# Driverless roller-top vehicle for parcel depots

**Who and why**
- A national postal operator will tender for small driverless vehicles with a powered roller deck. They carry totes between fixed conveyors, work now done with hand trolleys.
- Its own fitters maintain the fleet for ten years, so spares must be obtainable from more than one source.

**Load and stations**
- One tote, 600 x 400 mm, 170 to 320 mm tall, up to 50 kg. The deck must also bear 100 kg standing still.
- Stations stand on the left of the lane and take the tote with its 600 mm side parallel to the lane. Their roller tops are at 670 ± 3 mm.
- Transfer both ways at 0.25 m/s.

**Travel**
- 1 m/s in lanes closed to people, 0.3 m/s elsewhere.
- One-way loops, marked with magnetic tape and floor tags already laid.
- Slopes to 2 %; dips and humps to 8 mm.
- Turns on the spot within a 1,300 mm circle. Overall width at most 750 mm.
- Four hours between charges.

**Surroundings and safety**
- Dry halls, IP20. A drink spilled on the deck must not reach the electrics.
- ISO 3691-4. Stop buttons within reach at both ends.

**Service**
- At most 160 kg empty, for the depots' hoists.
- Battery or drive wheel changed in 30 minutes with hand tools.

**Volume and cost**
- 100 vehicles a year.
- Works cost at most €15,000. The lowest compliant bid wins.

**Maker**
- A mid-sized builder of handling equipment, with machining, sheet-metal, welding, painting and assembly shops. Regular suppliers cover castings, forgings, mouldings, extrusions, springs, electronics and surface treatment.

# The design

**What the tote and the lane ask for**

The tote crosses the vehicle sideways, so the rollers lie fore and aft. The alternative is to unload over the nose. But a scanner and a bumper must stand there, reaching about 160 mm past the deck, and the tote would have to cross that gap. Unloading to the left keeps the nose free and lets the vehicle drive on along its lane.

I carry 125 kg as the nominal empty mass. My allowance by groups comes nearer 140 kg, so I size drives and brakes for 190 kg laden.

For turning, a steered wheel with a fixed axle loses. With that axle 300 mm behind the middle, a nose reaching 588 mm sweeps a radius of 888 mm, a circle of almost 1.8 m. Two driven wheels on the middle axis turn the same body within 2 x 588 = 1,176 mm. Four swivel castors carry the corners.

**Keeping two driven wheels on the floor**

Six wheels on a rigid frame don't share a floor with 8 mm dips: the driven pair would hang between the castors. So each drive sits on a swing arm that pivots 200 mm ahead of the wheel, with 16 mm of travel up and 18 mm down to rubber buffers. A dip between two humps of 8 mm asks 16 mm, and tyre wear 2 mm more; with 10 mm the wheel would hang there without braking. A spring halfway along gives 22.1 N/mm x 32 mm / 2 = 354 N at the tyre. With the drive's own weight I expect about 420 N, and 22.1 x 9 / 2 = 99 N less with the arm 18 mm down.

The pivot is only 38 mm above the floor, so just 38/200 of the braking drag unloads the tyre. A controlled stop at 1.2 m/s² takes 190 x 1.2 / 2 = 114 N a wheel and needs a friction of 114 / (420 - 22) = 0.29. Down the 2 % slope and in the deepest dip, where the pivot is 54 mm above the tyre's foot, it needs 133 / (321 - 36) = 0.47. Dusty floors are therefore a test item.

Each wheel needs 190 x (0.5 + 0.2 + 0.2) x 0.075 / 2 = 6.4 N m to accelerate at 0.5 m/s² up the slope, with 2 % rolling resistance. A 0.64 N m servo through a 20:1 hub reducer at 90 % gives 11.5 N m. At 1 m/s the wheel turns at 127 rpm and the motor at 2,550, under its 3,000. The reducer's own bearings carry the bought 150 x 50 polyurethane wheel.

The arm is 15 mm S355 plate, laser-cut, with both bores finished in one milling set-up so that wheel and pivot stay parallel. With the arm 16 mm up the tyre bears 508 N, and a side skid at a friction of 0.8 bends the eye sideways with 406 N x 0.2 m = 81 N m. Its section there, 21 mm net by 14 mm, sees about 118 MPa, besides some twist, against a yield of 355 MPa. An M12 fit bolt clamps the eye between hardened sleeves, which rock in bronze bushes in one aluminium clevis. Both bush seats are bored in line, and dowels set the toe.

**Six rollers, two motors**

At 90 mm pitch a 400 mm tote fully aboard has at least four rollers under it. Six motor rollers would do the job, but the cost limit speaks against them. Two motor rollers, the second and the fifth, each drive both neighbours through round belts. One gives 3 N m / 0.027 m = 111 N at its surface, against about 25 N to roll 50 kg at 5 % resistance.

The guides stand 646 mm apart, 23 mm clear on each side of the tote. A stop closes the right edge only, since all stations are on the left. At 0.25 m/s the tote brings 0.5 x 50 x 0.25² = 1.6 J. A hollow rubber buffer that gives 7 mm turns this into 2 x 1.6 / 0.007, about 450 N, on a 2 mm stainless wall. The left edge stays open: in curves the roller brakes and friction hold the tote. Should they slip, 50 kg falls off, so before release this edge needs a stop that stays up in travel and is lowered only at a station, at some cost and weight.

The deck is built on two 40 x 120 aluminium profiles. A welded deck would have fewer pieces, but the slots let guides, stop and light barriers be set on the finished vehicle. The rollers sit in open slots in two folded strips and lift out once the guides are off and their end screws or nuts are loosened. The beams run 112 mm above the rollers, enough for a 170 mm tote but not for a flat parcel.

**A body without tools of its own**

At 100 a year, moulded covers would have to repay their moulds within the cost limit. I fold 1.5 mm DC01 sheet over a welded frame of 30 x 30 x 1.5 mm tube on a 5 mm laser-cut base plate. That asks for plain bends, and for wide holes under collar screws to absorb the spread of welding and bending. Threads, dowel holes and rivet-nut holes are made after welding, through templates.

The body's corners are cut, so each lamp shows from the end and the side. The skirt is separate: it takes the knocks, and it comes off to free a wheel. The wheel bays are open sideways, and the sills stop short of the wheels. Controls lie in a recess on the right, away from the stations.

A 4 mm aluminium plate roofs the body. Its only lead openings are two grommets that close round each lead. Rails and ties border the plate except at its cut corners, where a large spill runs out over the panels; a pour test must show that it stays out.

**Seeing people**

The lanes are one-way and cost counts, so I fit one safety scanner at the nose instead of one at each end. Backing up is then limited to 0.1 m/s with a button held. From 1 m/s the controlled stop takes 1² / (2 x 1.2) = 0.42 m plus reaction, within a 1 m protective field.

The scanner hangs upside down close above the bumper, with its plane 240 - 131 = 109 mm up. Upright, it would look from 78 + 131 = 209 mm there, over the standard's lying test body of 200 mm. A contact bumper near the floor feels toes and what else is low. The wheel brakes give 0.64 x 20 / 0.075 = 171 N a tyre, or 1.8 m/s² laden. With grip for that, 0.3 m/s takes 25 mm, or 28 mm down the 2 % slope, plus 18 mm for 60 ms of reaction, against a hollow 54 mm deep. That is why 1 m/s is allowed only in closed lanes, confirmed by a magnet and a tag together.

**Power, leads and access**

Electronics take about 72 W, and rolling at 1 m/s about 62 W (190 x 9.81 x 0.02 at 60 %). I allow 40 W more for starts, transfers and the converter's loss. A 25.6 V, 40 Ah battery used to 80 % then lasts 819 / 174 = 4.7 h.

Most control leads meet in one slotted duct. Deck leads run along the front rail or drop at the rear, and motor leads hang in free bows that follow the arms. The low row of units has its plugs facing the left panel, shaped so that none enters a socket of another kind. Bought units are ordinary catalogue types, for the ten years of spares.

Assembly starts with the coated chassis, then castors, and drives built on the bench with slack springs. Electrics, battery, top plate, deck and rollers follow; shells, skirts, scanner and bumper come last. The battery slides out to the left behind one panel. With the vehicle jacked up, and skirt and eight screws out, a wheel slides off its hub and leaves under the panel.

**Check against the brief**

The model doesn't yet include three changes needed before release: its left edge is still open, low or overhanging things can meet its nose unsensed, and nothing guards its tail in turns on the spot.

- 50 kg tote, 170 to 320 mm tall: not met in travel. The deck takes its size, and the beams see it, but nothing holds it at the left if brakes and friction slip. The left-edge stop's place among the rollers, its drive, and a switch that forbids travel while it is down have to be worked out. Holding the tote in curves is to be tested with that stop.
- 100 kg standing: on three rollers, 327 N each against 785 N for the idlers; the motor rollers' rating is to be confirmed. If two castors carried all that the sprung wheels don't, each would see about 760 N against 1,470 N. The whole deck is to be proof-loaded.
- Roller tops at 670 ± 3 mm: 671 mm nominal, without height adjustment; to be measured on welded chassis.
- Transfer both ways at 0.25 m/s: motor force suffices; to be tested with worn totes.
- 1 and 0.3 m/s, 2 % slope: met by torque and speed; grip to be tested.
- Dips and humps of 8 mm: met, also for a dip between two humps, with 16 mm of arm travel up and 18 mm down, 2 mm of it for tyre wear. The tyre keeps at least 420 - 22.1 x 9 / 2 = 321 N in that dip; grip there is to be tested.
- Tape and tags: both sensors are under the nose; tracking to be tested.
- Turning circle: met, 1,176 mm against 1,300 mm.
- Width: met, about 675 mm over the reflector and the inserted key, of 750 mm allowed.
- Four hours: to be tested.
- IP20 and spills: the closed roof serves this; to be tested. Seams and underside aren't sealed.
- ISO 3691-4: the scan plane, 109 mm up, meets the standard's test bodies, the lying one 200 mm thick and the standing one 400 mm tall. The skin stands 81 mm behind the scanner's axis, so the plane covers the full width; detection is to be tested. The rest is to be assessed. The bumper covers 396 of 639 mm of width and feels nothing above 67 mm. What is 72 to 109 mm tall can meet the cradle, 70 mm ahead of the bumper, unsensed at 0.3 m/s. What overhangs above the plane can meet cradle or shell in the same way. These gaps stay open: before release the bumper has to span the full width, the cradle needs a contact edge of its own, and a sensor has to watch for overhangs. How the tail is guarded in turns on the spot, where the scanner doesn't see it, has to be worked out.
- Stop buttons at both ends: met, one on each end rail, 584 mm up, the front one 74 mm behind the nose's tip.
- 160 kg: to be weighed.
- 30-minute changes: to be tested.
- Ten years of spares: second sources to be confirmed in purchasing.
- €15,000: not costed. Folded sheet, two motor rollers and the single scanner serve it.
- 100 a year: no piece needs a mould or die of its own, but capacity is still to be planned.

design.py (build123d, millimetres) builds the pieces and their assembly, and ends with product, the parts list, where each made piece names the folder of its shop programs. Part 1 of 4:

FILE: design.py
"""Roller-top AGV: a two-wheel differential vehicle with a six-roller deck that loads from the left.

+x points to the scanner, +y to the left; the origin lies on the floor under the middle of the body.
"""

import math
from functools import cache
from itertools import accumulate, combinations, cycle, groupby

from build123d import *


UP, DOWN = (0, 0, 1), (0, 0, -1)
FORE, AFT = (1, 0, 0), (-1, 0, 0)
LEFT, RIGHT = (0, 1, 0), (0, -1, 0)
BOTH = (1, -1)
ON = (Align.CENTER, Align.CENTER, Align.MIN)
UNDER = (Align.CENTER, Align.CENTER, Align.MAX)

# ISO metric threads and ISO 273 clearance holes
PITCH = {3: 0.5, 4: 0.7, 5: 0.8, 6: 1, 8: 1.25, 10: 1.5, 12: 1.75, 22: 1.5}
CORE = {3: 2.5, 4: 3.3, 5: 4.2, 6: 5, 8: 6.8, 10: 8.5}
CLEAR = {3: 3.4, 4: 4.5, 5: 5.5, 6: 6.6, 8: 9}
WIDE = {4: 6, 5: 7, 6: 9, 8: 11}  # under collar heads, where bolted pieces take up the spread of welding and bending
DEVICE_HOLE, KEYWAY = 22.3, (3.2, 13)  # IEC 60947-5-1 panel hole; width and reach of its notch
RIVET_NUT_HOLE, RIVET_NUT_HEAD = 6, 1  # blind rivet nut M4 with a flat head
CLINCH_HOLE, STANDOFF_HOLE = 5.4, 4.2  # self-clinching nut M4 and standoff M3

# Welded chassis; its threads, dowel holes and rivet nut holes are made through templates after welding
FRAME_X, FRAME_Y, FRAME_TOP = 438, 318, 540  # over the heads of the rivet nuts
TUBE, TUBE_WALL, TUBE_R = 30, 1.5, 3
SIDE_Y, END_X, TOP_Z = FRAME_Y - RIVET_NUT_HEAD - TUBE / 2, FRAME_X - RIVET_NUT_HEAD - TUBE / 2, FRAME_TOP - TUBE / 2  # tube axes
SIDE_TUBE_L, NOTCH_PLAY, NOSE_BAR = 640, 0.8, (6, 25)
POST_X, END_POST_Y, MIDDLE_POST_X = 300, 160, 30
POST_FOOT, POST_HEAD = 30, FRAME_TOP - TUBE
SILL_Z, SILL_END = 55, 95  # the sills end short of the wheels, which come off sideways
BASE_Z, BASE_T, BASE_INSET = 128, 5, 3.5
BASE_TOP = BASE_Z + BASE_T
BASE_WINDOW = (110, 280)  # the battery tray closes it
ARCH_X, ARCH_Y, ARCH_TOP, ARCH_T, ARCH_LAND = (-70, 125), 155, 180, 3, 2  # x, y: inside the walls
WELD_NUT, WELD_NUT_HOLE = (17, 8), 12.5  # DIN 929 M10
VENT, DECK_BUSH_D = 5.5, 14

# Body
SKIN, SKIN_HOLE = 1.5, WIDE[4]
BODY_X, BODY_Y = FRAME_X + SKIN, FRAME_Y + SKIN
CORNER_X, CORNER_Y = 115, 132
SEAM = 1
SKIRT_FOOT, SKIRT_TOP = 25, 120  # the panels' seams run on through the skirt
STRAP_Z = (50, 95)  # two straps behind its seam make the right skirt one
SHELL_FOOT, SHELL_TOP = SKIRT_TOP + SEAM / 2, FRAME_TOP - SEAM
SEAM_SCREW = 8  # from a seam to the screws beside it
LOW_SCREW_Z = 192
TAB, TAB_X, TAB_Y = (30, 36), 260, 110  # tabs that tuck the panels' feet behind the skirt
SKIRT_SCREW_X, SKIRT_SCREW_Z = 270, 72
NOSE_SCREW_Y = 52
TOP_T = 4  # the top plate roofs the body and the edges of its panels, and sheds spills outside
LAMP_Z, LAMP_SHIFT, LAMP_D = 428, 10, 50
LINK_X, LINK_Z, LINK_WINDOW = 110, 445, (92, 40)  # window in the left panel
LINK_CASE, LINK_SCREWS = (120, 50, 30), 106  # the optical link behind it, which signals to the station
ISOLATOR_Y, RELEASE_Y, CHARGER_Y, REAR_DEVICE_Z = -70, 0, 70, 440

# Control recess
WINDOW_X, WINDOW_W, WINDOW_FOOT, WINDOW_TOP = 167, 220, 280, 487
RECESS_FOOT, RECESS_LEAN = 250, 15
RECESS_DEPTH = (WINDOW_TOP - RECESS_FOOT) * math.tan(math.radians(RECESS_LEAN))
DISPLAY_UP, DISPLAY_W, DISPLAY_H, DISPLAY_BODY = 145, 182, 94, (150, 70, 30)  # up: along the slope
DISPLAY_SCREWS = (168, 80)
BUTTON_UP, BUTTON_STEP = 61, 45

# Scanner cradle
CRADLE_X, CRADLE_R, CRADLE_T = 525, 62, 3
CRADLE_FOOT, CRADLE_TOP, CRADLE_LID_T, CRADLE_FLOOR_T = 72, 240, 4, 6  # the scanner hangs upside down from the lid, its plane 109 above the floor
CRADLE_FLANGE_Y, CRADLE_FLANGE_Z, CRADLE_FLANGE_R = 88, (140, 237), 5
CRADLE_SCREW_Y, CRADLE_SCREW_Z = 76, (154, 224)
SCAN_WINDOW_X, SCAN_WINDOW_Z, CRADLE_GAP, CRADLE_BAND = 483, 149, 60, 40  # gap: half the angle of the front opening; band: the wall above it
SCANNER_X, SCANNER_R, SCANNER_BACK = 521, 51, 55
SCANNER_SCREW_R, SCANNER_LEAD_Z = 35, 188

# Bumper
BUMPER_Z, BUMPER_L, BUMPER_H, BUMPER_REACH = 44, 380, 42, 76
BUMPER_RAIL = (12, 40, 2.5)  # depth, height, wall
BUMPER_MOUTH, BUMPER_BARB, BUMPER_LEAD_Y, BUMPER_SLEEVE = 24, 0.8, 60, 9

# Castors
CASTOR_X, CASTOR_Y = 315, 180
CASTOR_D, CASTOR_TRAIL, CASTOR_PLATE, CASTOR_HOLES = 100, 38, (85, 100, 3), (60, 80)

# Travel drives
WHEEL_D, WHEEL_W, RIM_D, HUB_D = 150, 50, 134, 90
WHEEL_Z, WHEEL_OUT = WHEEL_D / 2, 24  # out: from the arm's face to the wheel's
RIM_CIRCLE, RIM_SCREWS, RIM_SINK = 108, 8, 8
RATIO = 20
ARM_Y, ARM_T, ARM_R = 186, 15, 54  # y: the outer face
ARM_MID = ARM_Y - ARM_T / 2
ARM_BEAM, ARM_KNEE, ARM_EYE, ARM_EYE_T = (-40, -5), 122, 17, 14  # beam: its edges, from the wheel's axis; the eye is faced on both sides
ARM_TAIL, ARM_TAIL_Z = -110, (-2.5, 17.5)
SPIGOT_D, SPIGOT_L, REDUCER_CIRCLE, REDUCER_SCREWS = 80, 18, 94, 6
MOTOR_SIDE, MOTOR_PILOT, MOTOR_CIRCLE, MOTOR_SHAFT = 60, 50, 70, 14  # 60 mm servo flange
MOTOR_OUTLETS, MOTOR_OUTLET_X = (55, 90, 120), 42  # power, brake and encoder, behind the flange
# The pivot lies low and far ahead, so that only 38 / 200 of the tyre's pull or drag bears on the arm.
PIVOT_X, PIVOT_Z = 200, 38
# The pin is a fit bolt. At 80 N m it clamps the arm between two hardened sleeves with 35 kN: they bear 120 N m of tilt without slip, and a side skid brings 80.
PIN_SEAT, PIN_THREAD, PIN_L, PIN_SHANK, PIN_HEAD, PIN_NUT = 13, 12, 80, 57, (18, 7.5), (18, 9.5, 2.5)  # DIN 609 M12, its shank k6 in H7; nut ISO 7042
JOURNAL_D, JOURNAL_L, JOURNAL_PLAY, JOURNAL_LEAD = 20, 24, 0.04, 0.5
BUSH_D, BUSH_L, BUSH_FLANGE_D, BUSH_FLANGE_T, END_PLAY = 26, 15, 32, 3, 0.2  # ISO 2795
BLOCK_L, BLOCK_W, BLOCK_BELOW, BLOCK_SLOT_TOP, BLOCK_SCREWS, BLOCK_THREAD = 40, 60, 18, 24, (26, 44), 18
BLOCK_GAP = ARM_EYE_T + END_PLAY + 2 * BUSH_FLANGE_T
DOWEL_D, DOWEL_L = 8, 16
BUFFER_X, BUFFER_D, BUFFER_H, BUFFER_GAP = -95, 20, 10, 27.5  # gap: from the arm's tail down to the lower buffer
ARM_SWING = (-5.17, 4.78)  # degrees, to the buffers: 18 mm down and 16 mm up at the wheel
CATCH_T, CATCH_W, CATCH_Y, CATCH_SCREWS = 4, 40, (14, -20, -54), (20, -42)  # y: toe, leg and flange's end, outward from the arm's middle
CATCH_FOOT = WHEEL_Z + ARM_TAIL_Z[0] - BUFFER_GAP - BUFFER_H
# 22.1 N/mm x 32 mm at half the arm's length, and the drive's own weight, press each tyre down with 420 N: 321 N with the arm 18 mm down, 508 N with it 16 mm up.
# Laden to 190 kg, the ramp of 1.2 m/s2 needs a friction of 0.29 (0.39 in the deepest dip), and the brakes' 171 N a tyre roll without locking from 0.44 (0.62).
# The castors keep 39 % of the empty vehicle's weight, and stay down in a stop on the brakes. With the preload screws backed off 32 mm, 140 N pushes it on its locked wheels.
SPRING_X, SPRING_D, SPRING_WIRE, SPRING_COILS, SPRING_FITTED, SPRING_FREE = 100, 38, 5, 8, 65, 97
SEAT_D, SEAT_T, SEAT_SPIGOT, SEAT_H, SEAT_HOLE, SEAT_THREAD = 38, 5, 27.5, 15, 7.2, 13
SPRING_FOOT = WHEEL_Z + ARM_BEAM[1] + SEAT_T
SPRING_HEAD = SPRING_FOOT + SPRING_FITTED + SEAT_T
PRELOAD_L, PRELOAD_DOG = 60, (7, 5)  # ISO 4028 M10

# Guidance sensors under the nose
HANGER_X, HANGER_T, HANGER_W, HANGER_WEB, HANGER_L, HANGER_FOOT = 300, 3, 90, 112, 168, 52
HANGER_SCREWS = (148, 60)
GUIDE_SENSOR_X, READER_X, NOSE_SENSOR_H, NOSE_SENSOR_SCREWS = 333, 280, 22, 56

# Battery
BATTERY_X, BATTERY = -197, (150, 330, 220)
TRAY_T, TRAY_LIP = 2, 20
BATTERY_Z = BASE_TOP + TRAY_T
BATTERY_TOP = BATTERY_Z + BATTERY[2]
BATTERY_PLUG_X, BATTERY_PLUG_Y, BATTERY_BUS_Y = -155, 125, 80  # both sockets lie behind the left panel
BATTERY_PLUG, BATTERY_SHROUD, BATTERY_POLES = (16, 36, 44), 14, 16
STAY_Y, STAY_L, STAY_BELOW, CLAMP_BAR = 180, 260, 10, (30, 390, 6)

# Electrics
PLATE_T, PLATE_FLANGE, PLATE_SCREW = 2, 32, 20
PARTITION_X, PARTITION_W, PARTITION_TOP = -40, 300, 490
PARTITION_FEET = (-100, 0, 100)
PLATE_Y, PLATE_END, PLATE_TOP = -40, 385, 482
PLATE_FEET, PLATE_BACK_SCREWS = (0, 170, 350), (200, 390)
TRIM_L = 400
DUCT_X, DUCT_Z, DUCT_L, DUCT_H, DUCT_DEPTH, DUCT_STEP = 175, 330, 400, 40, 60, 10
DUCT_SCREWS = (0, 175, 350)
DUCT_HOLE_Y = -10
LOW_ROW_Z, LOW_ROW_H, EAR = 205, 110, 7
TIERS = (-20, -8, 4)  # the three depths at which leads cross the duct's wall
# The units of the low row have their sockets in front, toward the left panel: x of each copy, width, depth, columns, and the sockets row by row
SOCKET, SOCKET_STEP, SOCKET_ROWS, PLUG = (11, 9, 6), 20, (30, 8, -14, -36), (14, 14, 24)
PLUG_GRIP = 0.06  # a plug's nose is this much wider than its socket
SERVO_DRIVE_X = (140, 190)
LOW_UNITS = {
    "Vehicle controller": ((40,), 130, 52, 5, ("24 V", "safety relay", "scanner", "Ethernet", "CAN drives", "CAN guide sensor", "CAN battery", "RS-485 board", "RS-485 tag reader",
                                               "RS-232 display", "station link", "roller card 1", "roller card 2")),
    "Servo drive": (SERVO_DRIVE_X, 44, 78, 2, ("24 V", "STO", "CAN in", "CAN out", "drive rail", "encoder out", "motor", "encoder")),
    "Roller card": ((250, 300), 44, 38, 1, ("controller", "card rail", "roller")),
    "Wireless client": ((350,), 44, 38, 2, ("24 V", "Ethernet", "aerial 1", "aerial 2")),
}
# No plug enters a socket of another kind. A power plug has its own pattern of fingers, each as (x, y, width, height), and its socket has walls between them.
POWER_PLUG, CODE_RIB, CODE_STEP = (18, 18), (2, 3), 3.5
POWER_FINGERS = {
    "Power plug": [(-4, 0, 6, 12), (4, 0, 6, 9)], "Motor plug": [(-5.5, 0, 4, 13), (0, 0, 4, 13), (5.5, 0, 4, 10)],
    "Card power plug": [(-4.5, -4.5, 6, 6), (4, 4, 7, 7)], "Roller plug": [(0, 3, 15, 4), (0, -3, 12, 4)],
}
PLUG_SOCKETS = {
    "Power plug": ("drive rail",), "Motor plug": ("motor",), "Card power plug": ("card rail",), "Roller plug": ("roller",),
    "Logic plug": ("24 V",), "STO plug": ("STO",), "Encoder plug": ("encoder",), "Monitor plug": ("encoder out",),
    "CAN plug": ("CAN drives", "CAN guide sensor", "CAN battery", "CAN in", "CAN out"), "Bus plug": ("RS-485 board", "RS-485 tag reader"),
    "Ethernet plug": ("Ethernet",), "Aerial plug": ("aerial 1", "aerial 2"), "Display plug": ("RS-232 display",), "Relay plug": ("safety relay",),
    "Scanner plug": ("scanner",), "Link plug": ("station link",), "Signal plug": ("roller card 1", "roller card 2", "controller"),
}
PLUG_OF = {socket: plug for plug, sockets in PLUG_SOCKETS.items() for socket in sockets}
# The other plugs share one nose with a key at its side, and each kind has its own two of six coding ribs
PLUG_CODES = dict(zip((plug for plug in PLUG_SOCKETS if plug not in POWER_FINGERS), combinations([(k * CODE_STEP, s * SOCKET[1] / 2) for s in BOTH for k in (-1, 0, 1)], 2)))
# The units on the mounting rail, from the rear: width, depth, and the terminals along their underside
DIN_X, DIN_Z, DIN_L, DIN_SCREWS, DIN_UNIT_H, END_CLAMP_W = 90, 425, 240, 190, 90, 5
DIN_UNITS = {
    "Terminal block": (50, 66, ("converter", "drive rail", "minus", "key feed", "charger", "chopper", "drive 1", "drive 2", "card 1", "card 2")),
    "Converter": (40, 110, ("safety relay", "minus", "drive 1", "controller", "drive 2", "evaluator", "brake relay", "board", "client")),
    "Safety relay": (68, 110, ("STO 1", "encoder 1", "controller", "evaluator", "24 V", "front stop", "STO 2", "encoder 2", "brake relay", "scanner", "rear stop",
                               "lane marker", "lane tag", "charger pilot", "release NO", "release NC", "precharge", "contactor 1", "contactor 2")),
    "Edge evaluator": (18, 100, ("24 V", "edge", "contacts")),
    "Brake relay": (28, 90, ("left brake", "right brake", "24 V", "coil")),
}
BUTTON_INPUTS = [f"{button} {channel}" for button in ("back", "reset", "forward") for channel in ("NO", "NC")]  # the terminals along the safety relay's top
END_CLAMP_X = list(accumulate((width + END_CLAMP_W for width, depth, terminals in DIN_UNITS.values()), initial=DIN_X - DIN_L / 2 + 5.5))
DIN_UNIT_X = {name: (a + b) / 2 for name, a, b in zip(DIN_UNITS, END_CLAMP_X, END_CLAMP_X[1:])}
BOARD_X, BOARD_Z, BOARD, BOARD_HOLES, STANDOFF_H = 295, 425, (160, 100, 1.6), (150, 90), 10
BOARD_PLUGS = {"supply": 231, "bus": 250, "beam 1": 270, "beam 2": 290, "beam 3": 310, "left lamps": 330, "right lamps": 350}
PANEL_PLUG_X, PLUG_PITCH = 250, 3.81
POWER_Z, FUSE_Y, FUSE_STUDS, FUSE_H = 440, -95, 60, 30
CONTACTOR_Y, CONTACTOR_STUDS, CONTACTOR_H, CONTACTOR_EARS = (45, 115), 28, 62, 64
FUSE_BLOCK_Y, FUSE_BLOCK_STUD, FUSE_BLOCK_WAYS = -16, 12, {"key": -18, "charger": 18}
RESISTOR_Z, RESISTOR_H, CHOPPER_H = 360, 16, 36
PRECHARGE_Y, PRECHARGE_H = 70, 30  # the relay in series with the resistor
MOTOR_LEAD_Y, NOSE_LANE_X, TAIL_LANE_X, HIGH_LANE_Z = 92, 408, -92, 498
DECK_LEAD, DECK_LEADS, TAIL_LEADS = (352, -232), (14, (4, 4, 4, 3, 3, 5)), (12, (5, 5, 5))  # circle and sizes of the leads in the top plate's grommets

# Deck frame
DECK_Z, DECK_Y = FRAME_TOP + TOP_T, 320
RAIL_X, RAIL_W, RAIL_H, SLOT_STEP = 405, 40, 120, 40  # 40 series profile, slot 8
RAIL_IN, RAIL_OUT, RAIL_TOP = RAIL_X - RAIL_W / 2, RAIL_X + RAIL_W / 2, DECK_Z + RAIL_H
SLOT_Z = [DECK_Z + SLOT_STEP * (k + 0.5) for k in range(3)]
SLOT_OPEN, SLOT_LIP, SLOT_WIDE, SLOT_DEEP, RAIL_CORE = 8.2, 4.5, 20, 12.25, 6.8
RAIL_CAP_T = 3
RAIL_HALF = DECK_Y - RAIL_CAP_T
TIE_W, TIE_H = 40, 30
TIE_Y, TIE_TOP = DECK_Y - TIE_W / 2, DECK_Z + TIE_H
TIE_BOLT_X, COVER_SCREW_X, EYE_X, BRACKET_SCREW_X, TIE_THREAD = 198, 26, 302, 347, 16
EYE_TURN = 30  # of the rear eyes
BRACKET_T, BRACKET_W, BRACKET_FOOT, BRACKET_H = 3, 36, 52, 42
COVER_T, COVER_X, COVER_Y, COVER_TOP, COVER_R = 1.5, 335, 278, 596, 14
COVER_FLANGE_X, COVER_FLANGE_Y = 280, 311

# Rollers
ROLLERS, ROLLER_PITCH, ROLLER_MID, ROLLER_Z = 6, 90, 50, SLOT_Z[2]
ROLLER_Y = [ROLLER_MID + ROLLER_PITCH * (k - (ROLLERS - 1) / 2) for k in range(ROLLERS)]
POWERED, IDLE = (1, 4), (0, 2, 3, 5)
ROLLER_D, ROLLER_TUBE, ROLLER_WALL = 54, 50, 1.5
ROLLER_END, CAP_L, HEAD_L = 356, 6, 34  # the sleeve leaves the cap and the belt head bare
AXLE_D, AXLE_END, AXLE_THREAD = 12, 359, 16
BELT_D, BELT_CIRCLE, GROOVE_W, GROOVES = 5, 44, 6, (10, 24)  # grooves: from the head's end
SHAFT_D, SHAFT_FLATS, SHAFT_PLAY = 12, 10, 0.3  # motor roller
LEDGE_W, LEDGE_Z, LEDGE_L, LEDGE_SCREW_Y, LEDGE_THREAD = 20, (593, 618), 440, (-150, 0, 150), 16  # the roller bed lies on two ledges
STRIP_T, STRIP_L, STRIP_TOP, STRIP_GAP, STRIP_SCREW_Y = 3, 510, 660, 2, (-180, 180)  # gap: to each rail

# Load guides and stop
GUIDE_T, GUIDE_W, GUIDE_L, GUIDE_LIP, GUIDE_TOP, GUIDE_MID = 2, 62, 510, 16, 696, 45
GUIDE_BRACKET_OFF, GUIDE_BRACKET_H, GUIDE_SCREWS, GUIDE_SCREW_Z = 165, 30, 20, 686
STOP_T, STOP_Y, STOP_LIP, STOP_X, STOP_TOP, STOP_RETURN = 2, (-DECK_Y, -268), 14, 322, 712, 14  # the return is folded away from the load
STOP_SCREW_Y, STOP_CORNER, STOP_NOTCH_R = (-304, -281), 5, 12
# 50 kg at 0.25 m/s, 1.6 J, press the hollow buffer in by 6 to 8 mm, with 450 N at most
PAD_Z, PAD_H, PAD_DEPTH, PAD_WALL, PAD_L = 690, 26, 16, 2, 620

# Light barriers
FRONT_CLAMP_Y, REAR_CLAMP_Y = (-205, 5, 305), (-195, 0, 310)
FRONT_ROD_Y, REAR_ROD_Y = (-152, 50, 218), (-118, 77, 240)
ROD_D, ROD_X, ROD_RISE, ROD_BEND, SHORT_REACH, LONG_REACH = 10, 437, 56, 15, 65, 95
TONGUE_W, TONGUE_H = 8, 2  # lies in the rail's slot and keeps the holder upright
HOLDER_DEPTH, HOLDER_W, HOLDER_H, HOLDER_FOOT, HOLDER_FOOT_T = 30, 20, 36, 20, 6
HOLDER_BACK, HOLDER_SCREW_Y, HOLDER_SET_Z, HOLDER_BORE = RAIL_OUT - ROD_X, -19, 9, 10.1
CLAMP_X, CLAMP_Z, CLAMP_W, CLAMP_BORE, CLAMP_SLIT = (-25, 10), (-13, 17), 26, 10.05, 2
CLAMP_SCREWS = [(-15, y) for y in (-6.5, 6.5)]
UPRIGHT_T, UPRIGHT_TOP, SENSOR_FLANGE = 4, 102, (38, 42)
SENSOR, SENSOR_X, SENSOR_Z, SENSOR_SCREWS, PLUG_L = (21, 12, 34), -15, 83, 25.4, 24
SENSOR_Y = CLAMP_W / 2 + UPRIGHT_T - SENSOR[1] / 2
REFLECTOR, REFLECTOR_Z, REFLECTOR_SCREWS = (8, 52, 64), 66, 40
AERIAL_Y = (-72, 130)
STOP_BOX, STOP_BOX_Z, STOP_BOX_SCREWS, STOP_PLATE = 68, DECK_Z + SLOT_STEP, (54, SLOT_STEP), (74, 70, 2)
STOP_SLEEVE, STOP_LEAD = 10.5, 11  # the lead's sleeve and its hole

# Hole patterns that two pieces share
CASTORS = [(sx * CASTOR_X, sy * CASTOR_Y) for sx in BOTH for sy in BOTH]
CASTOR_SCREWS = [(x + sx * CASTOR_HOLES[0] / 2, y + sy * CASTOR_HOLES[1] / 2) for x, y in CASTORS for sx in BOTH for sy in BOTH]
BLOCK_TAPS = [(sx * BLOCK_SCREWS[0] / 2, sy * BLOCK_SCREWS[1] / 2) for sx in BOTH for sy in BOTH]
BLOCK_DOWELS = [(0, s * BLOCK_SCREWS[1] / 2) for s in BOTH]
BLOCK_POINTS, DOWEL_POINTS = ([(PIVOT_X + x, s * ARM_MID + y) for s in BOTH for x, y in points] for points in (BLOCK_TAPS, BLOCK_DOWELS))
BUFFERS = [(BUFFER_X, s * ARM_MID) for s in BOTH]
CATCH_POINTS = [(BUFFER_X + sx * CATCH_SCREWS[0] / 2, sy * (ARM_MID + CATCH_SCREWS[1])) for sy in BOTH for sx in BOTH]
HANGER_POINTS = [(HANGER_X + sx * HANGER_SCREWS[0] / 2, sy * HANGER_SCREWS[1] / 2) for sx in BOTH for sy in BOTH]
NOSE_SENSOR_POINTS = [(x, s * NOSE_SENSOR_SCREWS / 2) for x in (GUIDE_SENSOR_X, READER_X) for s in BOTH]
STAYS = [(BATTERY_X, s * STAY_Y) for s in BOTH]
PARTITION_POINTS = [(PARTITION_X - PLATE_SCREW, y) for y in PARTITION_FEET]
PLATE_POINTS = [(x, PLATE_Y - PLATE_SCREW) for x in PLATE_FEET]
BASE_GROMMETS = [(x, MOTOR_LEAD_Y) for x in SERVO_DRIVE_X] + [(NOSE_LANE_X, 0)]
TOP_GROMMETS = [(s * DECK_LEAD[0], DECK_LEAD[1]) for s in BOTH]
TIE_BOLTS = [(sx * TIE_BOLT_X, sy * TIE_Y) for sy in BOTH for sx in BOTH]
COVER_POINTS = [(sx * COVER_SCREW_X, sy * TIE_Y) for sy in BOTH for sx in BOTH]
UNIT_POINTS = [(x, LOW_ROW_Z + s * (LOW_ROW_H / 2 + EAR)) for xs, *_ in LOW_UNITS.values() for x in xs for s in BOTH]
DUCT_POINTS = [(x, DUCT_Z) for x in DUCT_SCREWS]
DIN_POINTS = [(DIN_X + s * DIN_SCREWS / 2, DIN_Z) for s in BOTH]
BOARD_POINTS = [(BOARD_X + sx * BOARD_HOLES[0] / 2, BOARD_Z + sz * BOARD_HOLES[1] / 2) for sx in BOTH for sz in BOTH]
SWITCHGEAR = [(y, POWER_Z) for y in (FUSE_Y, FUSE_BLOCK_Y, *CONTACTOR_Y)] + [(y, RESISTOR_Z) for y in (FUSE_Y, CONTACTOR_Y[1], PRECHARGE_Y)]
POWER_POINTS = [(y, z + s * CONTACTOR_EARS / 2) for y, z in SWITCHGEAR for s in BOTH]
SCANNER_POINTS = [(SCANNER_SCREW_R * math.cos(math.radians(a)), SCANNER_SCREW_R * math.sin(math.radians(a))) for a in (0, 120, 240)]
CRADLE_POINTS = [(s * CRADLE_SCREW_Y, z) for s in BOTH for z in CRADLE_SCREW_Z]


def spot(point, way=UP, x=None):
    """A place at point, with its z along way."""
    return Plane(origin=point, x_dir=x, z_dir=way).location


def level(points, z):
    return [(x, y, z) for x, y in points]


def circle_of(d, count, z):
    return [(d / 2 * math.cos(2 * math.pi * k / count), d / 2 * math.sin(2 * math.pi * k / count), z) for k in range(count)]


def block(xs, ys, zs, mode=Mode.ADD):
    """A box between two x, two y and two z."""
    with Locations((min(xs), min(ys), min(zs))):
        Box(*(abs(b - a) for a, b in (xs, ys, zs)), align=Align.MIN, mode=mode)


def boss(d, length, points, way=UP):
    """Round bosses that rise from points along way."""
    with Locations(*[spot(p, way) for p in points]):
        Cylinder(d / 2, length, align=ON)


def drill(d, depth, points, way=UP):
    """Holes that enter at points, from the side that way points to."""
    with Locations(*[spot(p, way) for p in points]):
        Cylinder(d / 2, depth, align=UNDER, mode=Mode.SUBTRACT)


def tap(d, depth, points, way=UP):
    """Blind threads, drilled three pitches deeper."""
    drill(d, depth, points, way)
    drill(CORE[d], depth + 3 * PITCH[d], points, way)


def turned(*profile, mode=Mode.ADD):
    """A profile of (radius, z) revolved about z."""
    with BuildSketch(Plane.XZ, mode=Mode.PRIVATE) as section:
        Polygon(*profile, align=None)
    revolve(section.sketch, Axis.Z, mode=mode)


def slab(w, h, r, z0, z1, at=(0, 0), mode=Mode.ADD):
    """A plate with round corners between two heights."""
    with BuildSketch(Plane.XY.offset(z0), mode=Mode.PRIVATE) as outline:
        with Locations(at):
            RectangleRounded(w, h, r)
    extrude(outline.sketch, z1 - z0, dir=UP, mode=mode)


def folded(plane, line, t, radii=None):
    """The section of a bent sheet: the metal lies left of line. The inner radii are one thickness, or as listed."""
    near = [Vector(*p) for p in line]
    ways = [(b - a).normalized() for a, b in zip(near, near[1:])]
    sides = [Vector(-w.Y, w.X) for w in (ways[0], *ways, ways[-1])]
    far = [p + (a + b) * (t / (1 + a.dot(b))) for p, a, b in zip(near, sides, sides[1:])]
    with BuildSketch(plane, mode=Mode.PRIVATE) as section:
        Polygon(*[(p.X, p.Y) for p in near + far[::-1]], align=None)
        for k, r in enumerate(radii or [t] * (len(line) - 2), 1):
            inner, outer = (far[k], near[k]) if ways[k - 1].cross(ways[k]).Z > 0 else (near[k], far[k])
            fillet(section.vertices().sort_by_distance(inner)[0], r)
            fillet(section.vertices().sort_by_distance(outer)[0], r + t)
    return section.sketch


def keyed_hole(place):
    """A panel hole with the notch that keeps a switch from turning."""
    with Locations(place):
        Cylinder(DEVICE_HOLE / 2, 4 * SKIN, mode=Mode.SUBTRACT)
        Box(*KEYWAY, 4 * SKIN, align=(Align.CENTER, Align.MIN, Align.CENTER), mode=Mode.SUBTRACT)


def body_plan(inset, z):
    """The body's eight-sided outline, inset from its skin."""
    quarter = [(BODY_X, BODY_Y - CORNER_Y), (BODY_X - CORNER_X, BODY_Y)]
    half = quarter + [(-x, y) for x, y in quarter[::-1]]
    with BuildSketch(Plane.XY.offset(z), mode=Mode.PRIVATE) as plan:
        Polygon(*half, *[(-x, -y) for x, y in half], align=None)
        if inset:
            offset(amount=-inset, kind=Kind.INTERSECTION)
    return plan.sketch


def end_wrap(joint_x, z):
    """The section of a sheet that wraps the body's end, from side to side."""
    half = [(joint_x, BODY_Y), (BODY_X - CORNER_X, BODY_Y), (BODY_X, BODY_Y - CORNER_Y)]
    return folded(Plane.XY.offset(z), [(x, -y) for x, y in half] + half[::-1], SKIN)


def lamp_seat(sx, sy):
    """The point and the outward direction of a corner lamp."""
    along = Vector(sx * CORNER_X, -sy * CORNER_Y).normalized()
    middle = Vector(sx * (BODY_X - CORNER_X / 2), sy * (BODY_Y - CORNER_Y / 2), LAMP_Z)
    return middle + along * LAMP_SHIFT, Vector(sx * CORNER_Y, sy * CORNER_X).normalized()


LEAN = math.radians(RECESS_LEAN)
SLOPE = Plane(origin=(WINDOW_X, -FRAME_Y, RECESS_FOOT), x_dir=FORE, z_dir=(0, -math.cos(LEAN), math.sin(LEAN)))  # the face of the recess
BUTTONS = [(k * BUTTON_STEP, BUTTON_UP) for k in range(-2, 3)]
DISPLAY_POINTS = [(sx * DISPLAY_SCREWS[0] / 2, sy * DISPLAY_SCREWS[1] / 2) for sx in BOTH for sy in BOTH]


# ---------------------------------------------------------------- chassis


def make_base_plate():
    with BuildPart() as plate:
        extrude(body_plan(BASE_INSET, BASE_Z), BASE_T, dir=UP)
        with BuildSketch(Plane.XY.offset(BASE_Z)):
            with GridLocations(2 * POST_X, 2 * SIDE_Y, 2, 2):  # notches for the posts
                Rectangle(TUBE + NOTCH_PLAY, TUBE)
            with GridLocations(2 * END_X, 2 * END_POST_Y, 2, 2):
                Rectangle(TUBE, TUBE + NOTCH_PLAY)
            with Locations(*[(sum(ARCH_X) / 2, s * BODY_Y) for s in BOTH]):  # wheel bays, open to the sides
                RectangleRounded(ARCH_X[1] - ARCH_X[0] - 2 * ARCH_LAND, 2 * (BODY_Y - ARCH_Y - ARCH_LAND), 8)
            with Locations((BATTERY_X, 0)):
                RectangleRounded(*BASE_WINDOW, 12)
        extrude(amount=BASE_T, mode=Mode.SUBTRACT)
        drill(40, BASE_T, level(BASE_GROMMETS, BASE_TOP))
        drill(CLEAR[8], BASE_T, level(STAYS + CASTOR_SCREWS, BASE_TOP))
        drill(CLEAR[6], BASE_T, level(BLOCK_POINTS, BASE_TOP))
        drill(DOWEL_D, BASE_T, level(DOWEL_POINTS, BASE_TOP))  # H7
        drill(6, BASE_T, level(BUFFERS + CATCH_POINTS, BASE_TOP))
        drill(5, BASE_T, level(HANGER_POINTS + PARTITION_POINTS + PLATE_POINTS, BASE_TOP))
    return plate.part


def make_left_arch():
    """Keeps the wheel's dirt out of the body, stiffens the base plate across its bay, and takes the spring."""
    rear, front, inner, outer = ARCH_X[0] - ARCH_T, ARCH_X[1] + ARCH_T, ARCH_Y - ARCH_T, BODY_Y - BASE_INSET
    clear = 2 * ARCH_T + 0.5  # each bend ends short of the next; the corners are welded shut
    with BuildPart() as arch:
        ends = [(front, BASE_TOP), (front, ARCH_TOP), (rear, ARCH_TOP), (rear, BASE_TOP)]
        extrude(folded(Plane.XZ.offset(-outer), ends, ARCH_T), outer - inner - clear, dir=RIGHT)
        back = [(outer, ARCH_TOP), (inner, ARCH_TOP), (inner, BASE_TOP)]
        extrude(folded(Plane.YZ.offset(rear + clear), back, ARCH_T), front - rear - 2 * clear, dir=FORE)
        for xs in ((rear, ARCH_X[0]), (ARCH_X[1], front)):
            block(xs, (ARCH_Y + 0.3, outer), (BASE_TOP, ARCH_TOP - clear))
        block((ARCH_X[0] + 0.3, ARCH_X[1] - 0.3), (inner, ARCH_Y), (BASE_TOP, ARCH_TOP - clear))
        drill(WELD_NUT_HOLE, ARCH_T, [(SPRING_X, ARM_MID, ARCH_TOP)])
    return arch.part


def make_right_arch():
    with BuildPart() as arch:
        mirror(make_left_arch(), Plane.XZ)
    return arch.part


# Tubes lie along their own z, with +x toward the skin. Each has its two ends, and its holes as (point, way, diameter, depth).
def skin_holes(points):
    return [((TUBE / 2, y, z), FORE, RIVET_NUT_HOLE, TUBE_WALL) for y, z in points]


SEAM_PAIR = (-SEAM_SCREW, SEAM_SCREW)
TUBES = {
    "corner post": (POST_FOOT, POST_HEAD, skin_holes([(y, SILL_Z) for y in SEAM_PAIR])),
    "end post": (POST_FOOT, POST_HEAD, skin_holes([(0, z) for z in (BUMPER_Z, SKIRT_SCREW_Z)])),
    "middle post": (ARCH_TOP, POST_HEAD, skin_holes([(y, LOW_SCREW_Z) for y in SEAM_PAIR])),
    "sill": (SILL_END, POST_X - TUBE / 2, skin_holes([(0, SKIRT_SCREW_X)])),
    "side tube": (-SIDE_TUBE_L / 2, SIDE_TUBE_L / 2, skin_holes([(0, x + d) for x in (-POST_X, MIDDLE_POST_X, POST_X) for d in SEAM_PAIR])
                  + [((TIE_Y - SIDE_Y, TUBE / 2, s * TIE_BOLT_X), LEFT, DECK_BUSH_D + 0.2, TUBE) for s in BOTH]),
    "end tube": (-END_POST_Y - TUBE / 2, END_POST_Y + TUBE / 2, skin_holes([(0, s * y) for y in (NOSE_SCREW_Y, END_POST_Y) for s in BOTH])),
    "cross tube": (TUBE / 2 - SIDE_Y, SIDE_Y - TUBE / 2, [((-TUBE / 2, 0, 0), AFT, VENT, TUBE_WALL)]),
    "stub": (POST_X + TUBE / 2, END_X - TUBE / 2, [((TUBE / 2, 0, (POST_X + END_X) / 2), FORE, VENT, TUBE_WALL)]),
}


def frame_tube(kind):
    start, end, holes = TUBES[kind]
    with BuildPart() as tube:
        with BuildSketch(Plane.XY.offset(start)):
            RectangleRounded(TUBE, TUBE, TUBE_R)
            RectangleRounded(TUBE - 2 * TUBE_WALL, TUBE - 2 * TUBE_WALL, TUBE_R - TUBE_WALL, mode=Mode.SUBTRACT)
        extrude(amount=end - start)
        for point, way, d, depth in holes:
            drill(d, depth, [point], way)
    return tube.part


def make_corner_post():
    return frame_tube("corner post")


def make_end_post():
    return frame_tube("end post")


def make_middle_post():
    return frame_tube("middle post")


def make_sill():
    return frame_tube("sill")


def make_side_tube():
    return frame_tube("side tube")


def make_end_tube():
    return frame_tube("end tube")


def make_cross_tube():
    return frame_tube("cross tube")


def make_stub():
    return frame_tube("stub")


def make_deck_bush():
    with BuildPart() as bush:
        Cylinder(DECK_BUSH_D / 2, TUBE, align=UNDER)
        Hole(4)  # M8
    return bush.part


def make_nose_bar():
    t, height = NOSE_BAR
    with BuildPart() as bar:  # carries the scanner's cradle between the end posts
        Box(t, 2 * END_POST_Y - TUBE, height, align=(Align.MAX, Align.CENTER, Align.CENTER))
        drill(5, t, [(0, s * CRADLE_SCREW_Y, 0) for s in BOTH], FORE)
    return bar.part


def make_battery_tray():
    half = BATTERY[0] / 2 + 1 + TRAY_T
    with BuildPart() as tray:
        extrude(folded(Plane.XZ, [(-half, TRAY_LIP), (-half, 0), (half, 0), (half, TRAY_LIP)], TRAY_T), BATTERY[1] / 2, both=True)
    return tray.part


def make_clamp_bar():
    width, length, t = CLAMP_BAR
    with BuildPart() as bar:
        slab(width, length, 5, 0, t)
        drill(CLEAR[8], t, [(0, s * STAY_Y, t) for s in BOTH])
    return bar.part


def make_top_plate():
    with BuildPart() as plate:
        extrude(body_plan(0, FRAME_TOP), TOP_T, dir=UP)
        drill(WIDE[8], TOP_T, level(TIE_BOLTS, DECK_Z))
        drill(30, TOP_T, level(TOP_GROMMETS, DECK_Z))
    return plate.part


def make_sensor_hanger():
    half = [(HANGER_WEB / 2, HANGER_FOOT), (HANGER_WEB / 2, BASE_Z - HANGER_T), (HANGER_L / 2, BASE_Z - HANGER_T)]
    line = [(HANGER_X - x, z) for x, z in half[::-1]] + [(HANGER_X + x, z) for x, z in half]
    with BuildPart() as hanger:
        extrude(folded(Plane.XZ, line, HANGER_T), HANGER_W / 2, both=True)
        drill(CLEAR[5], HANGER_T, level(HANGER_POINTS, BASE_Z))
        drill(CLEAR[4], HANGER_T, level(NOSE_SENSOR_POINTS, HANGER_FOOT + HANGER_T))
    return hanger.part


def make_partition():
    line = [(PARTITION_X - PLATE_FLANGE, BASE_TOP), (PARTITION_X, BASE_TOP), (PARTITION_X, PARTITION_TOP)]
    with BuildPart() as partition:
        extrude(folded(Plane.XZ, line, PLATE_T), PARTITION_W / 2, both=True)
        drill(CLEAR[5], PLATE_T, level(PARTITION_POINTS, BASE_TOP + PLATE_T))
        drill(40, PLATE_T, [(PARTITION_X, DUCT_HOLE_Y, DUCT_Z)], FORE)
        drill(CLINCH_HOLE, PLATE_T, [(PARTITION_X, PLATE_Y - PLATE_SCREW, z) for z in PLATE_BACK_SCREWS], FORE)
        drill(CLINCH_HOLE, PLATE_T, [(PARTITION_X, y, z) for y, z in POWER_POINTS], FORE)
    return partition.part


def make_electrical_plate():
    clear = 2 * PLATE_T + 1  # each flange ends short of the other's bend
    foot = [(PLATE_Y - PLATE_FLANGE, BASE_TOP), (PLATE_Y, BASE_TOP), (PLATE_Y, PLATE_TOP)]
    back = [(PLATE_END, PLATE_Y), (PARTITION_X, PLATE_Y), (PARTITION_X, PLATE_Y - PLATE_FLANGE)]
    with BuildPart() as plate:
        extrude(folded(Plane.YZ.offset(PARTITION_X + clear), foot, PLATE_T), PLATE_END - PARTITION_X - clear, dir=FORE)
        extrude(folded(Plane.XY.offset(BASE_TOP + clear), back, PLATE_T), PLATE_TOP - BASE_TOP - clear, dir=UP)
        drill(CLEAR[5], PLATE_T, level(PLATE_POINTS, BASE_TOP + PLATE_T))
        drill(CLEAR[4], PLATE_T, [(PARTITION_X, PLATE_Y - PLATE_SCREW, z) for z in PLATE_BACK_SCREWS], AFT)
        drill(CLINCH_HOLE, PLATE_T, [(x, PLATE_Y, z) for x, z in UNIT_POINTS + DUCT_POINTS + DIN_POINTS], LEFT)
        drill(STANDOFF_HOLE, PLATE_T, [(x, PLATE_Y, z) for x, z in BOARD_POINTS], LEFT)
    return plate.part


def make_interface_board():
    with BuildPart() as board:
        Box(*BOARD, align=ON)
        with GridLocations(*BOARD_HOLES, 2, 2):
            Hole(1.6)
    return board.part


# ---------------------------------------------------------------- body

# The screws of the end shells and skirts, as (point on the skin, way), for the front end
SHELL_SCREWS = [((POST_X + SEAM_SCREW, s * BODY_Y, TOP_Z), (0, s, 0)) for s in BOTH] + [((BODY_X, s * y, TOP_Z), FORE) for s in BOTH for y in (END_POST_Y, NOSE_SCREW_Y)]
SKIRT_SCREWS = [((POST_X + SEAM_SCREW, s * BODY_Y, SILL_Z), (0, s, 0)) for s in BOTH] + [((BODY_X, s * END_POST_Y, SKIRT_SCREW_Z), FORE) for s in BOTH]
PANELS = {"left": (-POST_X, POST_X), "rear right": (-POST_X, MIDDLE_POST_X), "control": (MIDDLE_POST_X, POST_X)}  # seams at both ends


def panel_points(kind):
    start, end = PANELS[kind]
    edges = [start + SEAM_SCREW, end - SEAM_SCREW]
    if kind == "left":
        return [(x, TOP_Z) for x in edges + [d - MIDDLE_POST_X for d in SEAM_PAIR]]
    return [(x, TOP_Z) for x in edges] + [(x, LOW_SCREW_Z) for x in edges if abs(x - MIDDLE_POST_X) == SEAM_SCREW]


def make_panel_tab():
    with BuildPart() as tab:
        slab(*TAB, 5, 0, SKIN)
    return tab.part


def end_shell():
    extrude(end_wrap(POST_X + SEAM / 2, SHELL_FOOT), SHELL_TOP - SHELL_FOOT, dir=UP)
    for point, way in SHELL_SCREWS:
        drill(SKIN_HOLE, SKIN, [point], way)
    for s in BOTH:
        point, way = lamp_seat(1, s)
        drill(DEVICE_HOLE, 3 * SKIN, [point + way * SKIN], way)


def make_front_shell():
    with BuildPart() as shell:
        end_shell()
        drill(WIDE[5], SKIN, [(BODY_X, y, z) for y, z in CRADLE_POINTS], FORE)
        drill(20, SKIN, [(BODY_X, 0, SCANNER_LEAD_Z)], FORE)
    return shell.part


def make_rear_shell():
    with BuildPart() as shell:
        end_shell()
        for y in (ISOLATOR_Y, CHARGER_Y):
            keyed_hole(spot((BODY_X, -y, REAR_DEVICE_Z), FORE, LEFT))
        drill(DEVICE_HOLE, SKIN, [(BODY_X, -RELEASE_Y, REAR_DEVICE_Z)], FORE)
    return shell.part


def end_skirt():
    extrude(end_wrap(POST_X + SEAM / 2, SKIRT_FOOT), SKIRT_TOP - SKIRT_FOOT, dir=UP)
    for point, way in SKIRT_SCREWS:
        drill(SKIN_HOLE, SKIN, [point], way)


def make_front_skirt():
    with BuildPart() as skirt:
        end_skirt()
        drill(SKIN_HOLE, SKIN, [(BODY_X, s * END_POST_Y, BUMPER_Z) for s in BOTH], FORE)
        drill(BUMPER_SLEEVE + 1, SKIN, [(BODY_X, BUMPER_LEAD_Y, BUMPER_Z)], FORE)
    return skirt.part


def make_rear_skirt():
    with BuildPart() as skirt:
        end_skirt()
    return skirt.part


def side_skirt(kind):
    start, end = PANELS[kind]
    with BuildPart() as skirt:
        block((start + SEAM / 2, end - SEAM / 2), (-BODY_Y, -FRAME_Y), (SKIRT_FOOT, SKIRT_TOP))
        drill(SKIN_HOLE, SKIN, [(s * SKIRT_SCREW_X, -BODY_Y, SILL_Z) for s in BOTH if start < s * SKIRT_SCREW_X < end], RIGHT)
    return skirt.part


def make_side_skirt():
    return side_skirt("left")


def make_right_skirt():
    return side_skirt("rear right")


def make_control_skirt():
    return side_skirt("control")


def side_panel(kind):
    start, end = PANELS[kind]
    block((start + SEAM / 2, end - SEAM / 2), (-BODY_Y, -FRAME_Y), (SHELL_FOOT, SHELL_TOP))
    drill(SKIN_HOLE, SKIN, [(x, -BODY_Y, z) for x, z in panel_points(kind)], RIGHT)


def make_left_panel():
    with BuildPart() as panel:
        side_panel("left")
        with BuildSketch(Plane(origin=(-LINK_X, -FRAME_Y, LINK_Z), x_dir=FORE, z_dir=RIGHT)):
            RectangleRounded(*LINK_WINDOW, 2)
            with GridLocations(LINK_SCREWS, 1, 2, 1):
                Circle(CLEAR[3] / 2)
        extrude(amount=SKIN, mode=Mode.SUBTRACT)
    return panel.part


def make_right_panel():
    with BuildPart() as panel:
        side_panel("rear right")
    return panel.part


def make_control_panel():
    with BuildPart() as panel:
        side_panel("control")
        block((WINDOW_X - WINDOW_W / 2, WINDOW_X + WINDOW_W / 2), (-BODY_Y, -FRAME_Y), (WINDOW_FOOT, WINDOW_TOP), Mode.SUBTRACT)
    return panel.part


def make_recess_back():
    line = [(-FRAME_Y, WINDOW_TOP), (RECESS_DEPTH - FRAME_Y, WINDOW_TOP), (-FRAME_Y, RECESS_FOOT)]
    with BuildPart() as back:
        extrude(folded(Plane.YZ.offset(WINDOW_X), line, SKIN), WINDOW_W / 2, both=True)
        with BuildSketch(SLOPE):
            with Locations(*BUTTONS[1:]):
                Circle(DEVICE_HOLE / 2)
            with Locations((0, DISPLAY_UP)):
                RectangleRounded(DISPLAY_BODY[0] + 2, DISPLAY_BODY[1] + 2, 2)
                with Locations(*DISPLAY_POINTS):
                    Circle(CLEAR[3] / 2)
        extrude(amount=2 * SKIN, both=True, mode=Mode.SUBTRACT)
        keyed_hole(SLOPE.location * Pos(*BUTTONS[0]))
    return back.part


def make_recess_cheek():
    lap = 4  # land for the weld
    with BuildPart() as cheek:
        with BuildSketch(Plane.YZ):
            Polygon((0, RECESS_FOOT), (lap, RECESS_FOOT), (RECESS_DEPTH + lap + 1, WINDOW_TOP + lap), (0, WINDOW_TOP + lap), align=None)
        extrude(amount=SKIN / 2, both=True)
    return cheek.part


def make_cradle_wall():
    inner, foot = CRADLE_R - CRADLE_T, Plane.XY.offset(CRADLE_FOOT)
    height = CRADLE_TOP - CRADLE_FOOT
    with BuildPart() as wall:
        with BuildSketch(foot):
            with Locations((CRADLE_X, 0)):
                Circle(CRADLE_R)
                Circle(inner, mode=Mode.SUBTRACT)
                Rectangle(2 * CRADLE_R, 2 * CRADLE_R + 2, align=(Align.MAX, Align.CENTER), mode=Mode.SUBTRACT)
        extrude(amount=height)
        leg = [(BODY_X, CRADLE_FLANGE_Y), (BODY_X, inner), (CRADLE_X, inner)]
        extrude(folded(foot, leg, CRADLE_T), height, dir=UP)
        extrude(folded(foot, [(x, -y) for x, y in leg[::-1]], CRADLE_T), height, dir=UP)
        wide = (-CRADLE_FLANGE_Y, CRADLE_FLANGE_Y)
        for zs in zip((CRADLE_FOOT, CRADLE_TOP), CRADLE_FLANGE_Z):  # the flanges are short ears
            block((BODY_X, BODY_X + 2 * CRADLE_T + 1), wide, zs, Mode.SUBTRACT)
        fillet([e for e in wall.edges().filter_by(Axis.X) if abs(e.center().Y) > CRADLE_FLANGE_Y - 0.01], CRADLE_FLANGE_R)
        block((SCAN_WINDOW_X, CRADLE_X + 2 * CRADLE_R), wide, (CRADLE_FOOT, SCAN_WINDOW_Z), Mode.SUBTRACT)
        with BuildSketch(foot):  # the opening before the scanner's display
            reach = 2 * CRADLE_R * math.tan(math.radians(CRADLE_GAP))
            Polygon((CRADLE_X, 0), (CRADLE_X + 2 * CRADLE_R, -reach), (CRADLE_X + 2 * CRADLE_R, reach), align=None)
        extrude(amount=height - CRADLE_BAND, mode=Mode.SUBTRACT)
        drill(WIDE[5], CRADLE_T, [(BODY_X, y, z) for y, z in CRADLE_POINTS], AFT)
    return wall.part


def round_nose(radius, back, z, t):
    """A plate that is square at x = back and round about the cradle's axis."""
    with BuildSketch(Plane.XY.offset(z), mode=Mode.PRIVATE) as outline:
        with BuildLine():
            Polyline((CRADLE_X, radius), (back, radius), (back, -radius), (CRADLE_X, -radius))
            ThreePointArc((CRADLE_X, -radius), (CRADLE_X + radius, 0), (CRADLE_X, radius))
        make_face()
    extrude(outline.sketch, t, dir=UP)


def make_cradle_lid():
    with BuildPart() as lid:
        round_nose(CRADLE_R + 1, BODY_X + CRADLE_T, CRADLE_TOP, CRADLE_LID_T)
        drill(CLEAR[5], CRADLE_LID_T, [(SCANNER_X + x, y, CRADLE_TOP + CRADLE_LID_T) for x, y in SCANNER_POINTS])
    return lid.part


def make_cradle_floor():
    with BuildPart() as floor:
        round_nose(CRADLE_R - CRADLE_T, BODY_X + 2 * CRADLE_T + 1, CRADLE_FOOT, CRADLE_FLOOR_T)
    return floor.part

def bumper_rail_section():
    depth, height, wall = BUMPER_RAIL
    with BuildSketch(mode=Mode.PRIVATE) as section:
        RectangleRounded(depth, height, 1, align=(Align.MIN, Align.CENTER))
        with Locations((depth / 2, 0)):
            RectangleRounded(depth - 2 * wall, height - 2 * wall, 0.5, mode=Mode.SUBTRACT)
        with Locations((depth, 0)):
            Rectangle(depth, BUMPER_MOUTH, mode=Mode.SUBTRACT)
    return section.sketch


BUMPER_HOLES = [((BUMPER_RAIL[2], 0, z), FORE, d, BUMPER_RAIL[2]) for z, d in ((END_POST_Y, WIDE[4]), (-END_POST_Y, WIDE[4]), (BUMPER_LEAD_Y, BUMPER_SLEEVE))]


def make_bumper_rail():
    with BuildPart() as rail:
        extrude(bumper_rail_section(), BUMPER_L / 2, both=True)
        for point, way, d, depth in BUMPER_HOLES:
            drill(d, depth, [point], way)
    return rail.part


# ---------------------------------------------------------------- travel drives


ARM_PIVOT = (PIVOT_X, PIVOT_Z - WHEEL_Z)


def arm_blank():
    """The arm as it is cut from plate, about its middle plane; +y is up."""
    (x, y), (under, over) = ARM_PIVOT, ARM_BEAM
    with BuildPart() as blank:
        with BuildSketch() as outline:
            Circle(ARM_R)
            Polygon((0, under), (ARM_KNEE, under), (x, y - ARM_EYE), (x, y + ARM_EYE), (ARM_KNEE, over), (0, over), align=None)
            with Locations(ARM_PIVOT):
                Circle(ARM_EYE)
            with Locations((0, ARM_TAIL_Z[0])):
                RectangleRounded(-ARM_TAIL, ARM_TAIL_Z[1] - ARM_TAIL_Z[0], 2, align=(Align.MAX, Align.MIN))
            fillet([v for v in outline.vertices() if abs(math.hypot(v.X, v.Y) - ARM_R) < 0.01], 12)
        extrude(amount=ARM_T / 2, both=True)
        drill(SPIGOT_D, ARM_T, [(0, 0, ARM_T / 2)])
        drill(PIN_SEAT, ARM_T, [(*ARM_PIVOT, ARM_T / 2)])
    return blank.part


def make_swing_arm():
    with BuildPart() as arm:
        add(arm_blank())
        for s in BOTH:
            block((PIVOT_X - ARM_EYE, PIVOT_X + ARM_EYE), (-2 * ARM_R, 0), (s * ARM_EYE_T / 2, s * ARM_T), Mode.SUBTRACT)
        chamfer([e for e in arm.edges().filter_by(GeomType.CIRCLE) if e.is_closed], 0.5)
        drill(CLEAR[5], ARM_T, circle_of(REDUCER_CIRCLE, REDUCER_SCREWS, ARM_T / 2))
        tap(6, SEAT_THREAD, [(SPRING_X, ARM_BEAM[1], 0)], LEFT)
    return arm.part


def make_pivot_sleeve():
    with BuildPart() as sleeve:
        Cylinder((JOURNAL_D - JOURNAL_PLAY) / 2, JOURNAL_L, align=ON)
        Hole(PIN_SEAT / 2)
        chamfer(sleeve.edges().filter_by(GeomType.CIRCLE), JOURNAL_LEAD)
    return sleeve.part


BLOCK_TOP, DOWEL_DEEP = BASE_Z - PIVOT_Z, DOWEL_L - BASE_T


def make_pivot_block():
    """A clevis in one piece: both seats are finished in line, and two dowels set its toe."""
    with BuildPart() as pivot:
        block((-BLOCK_L / 2, BLOCK_L / 2), (-BLOCK_W / 2, BLOCK_W / 2), (-BLOCK_BELOW, BLOCK_TOP))
        drill(BUSH_D, BLOCK_W, [(0, BLOCK_W / 2, 0)], LEFT)
        with BuildSketch(Plane.YZ):
            SlotCenterToCenter(2 * BLOCK_SLOT_TOP, BLOCK_GAP, rotation=90)
        extrude(amount=BLOCK_L, both=True, mode=Mode.SUBTRACT)
        tap(6, BLOCK_THREAD, level(BLOCK_TAPS, BLOCK_TOP))
        drill(DOWEL_D, DOWEL_DEEP, level(BLOCK_DOWELS, BLOCK_TOP))
        drill(DOWEL_D - 0.2, DOWEL_DEEP + 2, level(BLOCK_DOWELS, BLOCK_TOP))
    return pivot.part


def make_spring():
    with BuildPart() as spring:
        Cylinder(SPRING_D / 2, SPRING_FITTED, align=ON)
        Hole(SPRING_D / 2 - SPRING_WIRE)
    return spring.part


def seat_profile():
    return [(SEAT_SPIGOT / 2 - 1, SEAT_H), (SEAT_SPIGOT / 2, SEAT_H - 1), (SEAT_SPIGOT / 2, SEAT_T), (SEAT_D / 2, SEAT_T), (SEAT_D / 2, 0)]


def make_spring_seat():
    with BuildPart() as seat:
        turned((0, SEAT_H), *seat_profile(), (0, 0))
        drill(SEAT_HOLE, SEAT_H, [(0, 0, SEAT_H)])
    return seat.part


def make_arm_catch():
    """Carries the buffer on which the arm's tail comes down."""
    toe, leg, end = CATCH_Y
    with BuildPart() as catch:
        extrude(folded(Plane.YZ, [(toe, CATCH_FOOT), (leg, CATCH_FOOT), (leg, BASE_Z), (end, BASE_Z)], CATCH_T), CATCH_W / 2, both=True)
        drill(CLEAR[6], CATCH_T, [(s * CATCH_SCREWS[0] / 2, CATCH_SCREWS[1], BASE_Z) for s in BOTH])
        drill(6, CATCH_T, [(0, 0, CATCH_FOOT)])
    return catch.part


# ---------------------------------------------------------------- deck


def rail_section():
    """40 x 120 profile with eight slots, about its middle."""
    slot = [(SLOT_OPEN / 2, 1), (SLOT_OPEN / 2, -SLOT_LIP), (SLOT_WIDE / 2, -SLOT_LIP), (SLOT_WIDE / 2, -6.5), (4.25, -SLOT_DEEP)]
    void = [(17.5, 7.5), (11.5, 7.5), (5, 13.5)]
    rows = [k * SLOT_STEP for k in (-1, 0, 1)]
    mouths = [Location((0, s * RAIL_H / 2), 90 - 90 * s) for s in BOTH] + [Location((s * RAIL_W / 2, y), -90 * s) for s in BOTH for y in rows]
    with BuildSketch(mode=Mode.PRIVATE) as section:
        RectangleRounded(RAIL_W, RAIL_H, 3)
        with Locations(*mouths):
            Polygon(*[(-x, y) for x, y in slot], *slot[::-1], align=None, mode=Mode.SUBTRACT)
        with GridLocations(1, SLOT_STEP, 1, 2):
            upper = void + [(-x, y) for x, y in void[::-1]]
            Polygon(*upper, *[(-x, -y) for x, y in upper], align=None, mode=Mode.SUBTRACT)
        with GridLocations(RAIL_W - 10, RAIL_H - 10, 2, 2):
            Rectangle(5, 5, mode=Mode.SUBTRACT)
        fillet([v for v in section.vertices() if abs(v.X) < RAIL_W / 2 - 3.5 or abs(v.Y) < RAIL_H / 2 - 3.5], 0.6)
        with Locations(*[(0, y) for y in rows]):
            Circle(RAIL_CORE / 2, mode=Mode.SUBTRACT)
    return section.sketch


STOP_LEAD_HOLE = ((RAIL_W / 2, STOP_BOX_Z - DECK_Z - RAIL_H / 2, 0), FORE, STOP_LEAD, RAIL_W)


def make_deck_rail():
    point, way, d, depth = STOP_LEAD_HOLE
    with BuildPart() as rail:
        extrude(rail_section(), RAIL_HALF, both=True)
        drill(d, depth, [point], way)
    return rail.part


def make_cross_tie():
    with BuildPart() as tie:
        Box(2 * RAIL_IN, TIE_W, TIE_H, align=UNDER)
        drill(WIDE[8], TIE_H, [(s * TIE_BOLT_X, 0, 0) for s in BOTH])
        drill(10, TIE_H, [(s * EYE_X, 0, 0) for s in BOTH])
        tap(6, TIE_THREAD, [(s * BRACKET_SCREW_X, 0, 0) for s in BOTH])
        tap(5, TIE_THREAD, [(s * COVER_SCREW_X, 0, 0) for s in BOTH])
    return tie.part


def make_corner_bracket():
    with BuildPart() as bracket:
        extrude(folded(Plane.XZ, [(-BRACKET_FOOT, 0), (0, 0), (0, BRACKET_H)], BRACKET_T), BRACKET_W / 2, both=True)
        drill(CLEAR[6], BRACKET_T, [(BRACKET_SCREW_X - RAIL_IN, 0, BRACKET_T)])
        drill(CLEAR[6], BRACKET_T, [(0, 0, SLOT_Z[1] - TIE_TOP)], FORE)
    return bracket.part


def make_deck_cover():
    half = [(COVER_Y, COVER_TOP - COVER_T), (COVER_Y, TIE_TOP), (COVER_FLANGE_Y, TIE_TOP)]
    line = [(-y, z) for y, z in half[::-1]] + half
    with BuildPart() as cover:
        extrude(folded(Plane.YZ, line, COVER_T, [COVER_T, COVER_R, COVER_R, COVER_T]), COVER_X, both=True)
        for s in BOTH:  # the flanges end before the lifting eyes
            block((s * COVER_FLANGE_X, s * COVER_X), (-DECK_Y, DECK_Y), (TIE_TOP, TIE_TOP + 2 * COVER_T + 0.5), Mode.SUBTRACT)
        drill(WIDE[8], COVER_T, level(TIE_BOLTS, TIE_TOP + COVER_T))
        drill(CLEAR[5], COVER_T, level(COVER_POINTS, TIE_TOP + COVER_T))
    return cover.part


LEDGE_X = RAIL_IN - LEDGE_W / 2


def make_bed_ledge():
    with BuildPart() as ledge:
        block((RAIL_IN - LEDGE_W, RAIL_IN), (-LEDGE_L / 2, LEDGE_L / 2), LEDGE_Z)
        drill(CLEAR[6], LEDGE_W, [(RAIL_IN, y, SLOT_Z[1]) for y in LEDGE_SCREW_Y], FORE)
        tap(6, LEDGE_THREAD, [(LEDGE_X, y, LEDGE_Z[1]) for y in STRIP_SCREW_Y])
    return ledge.part
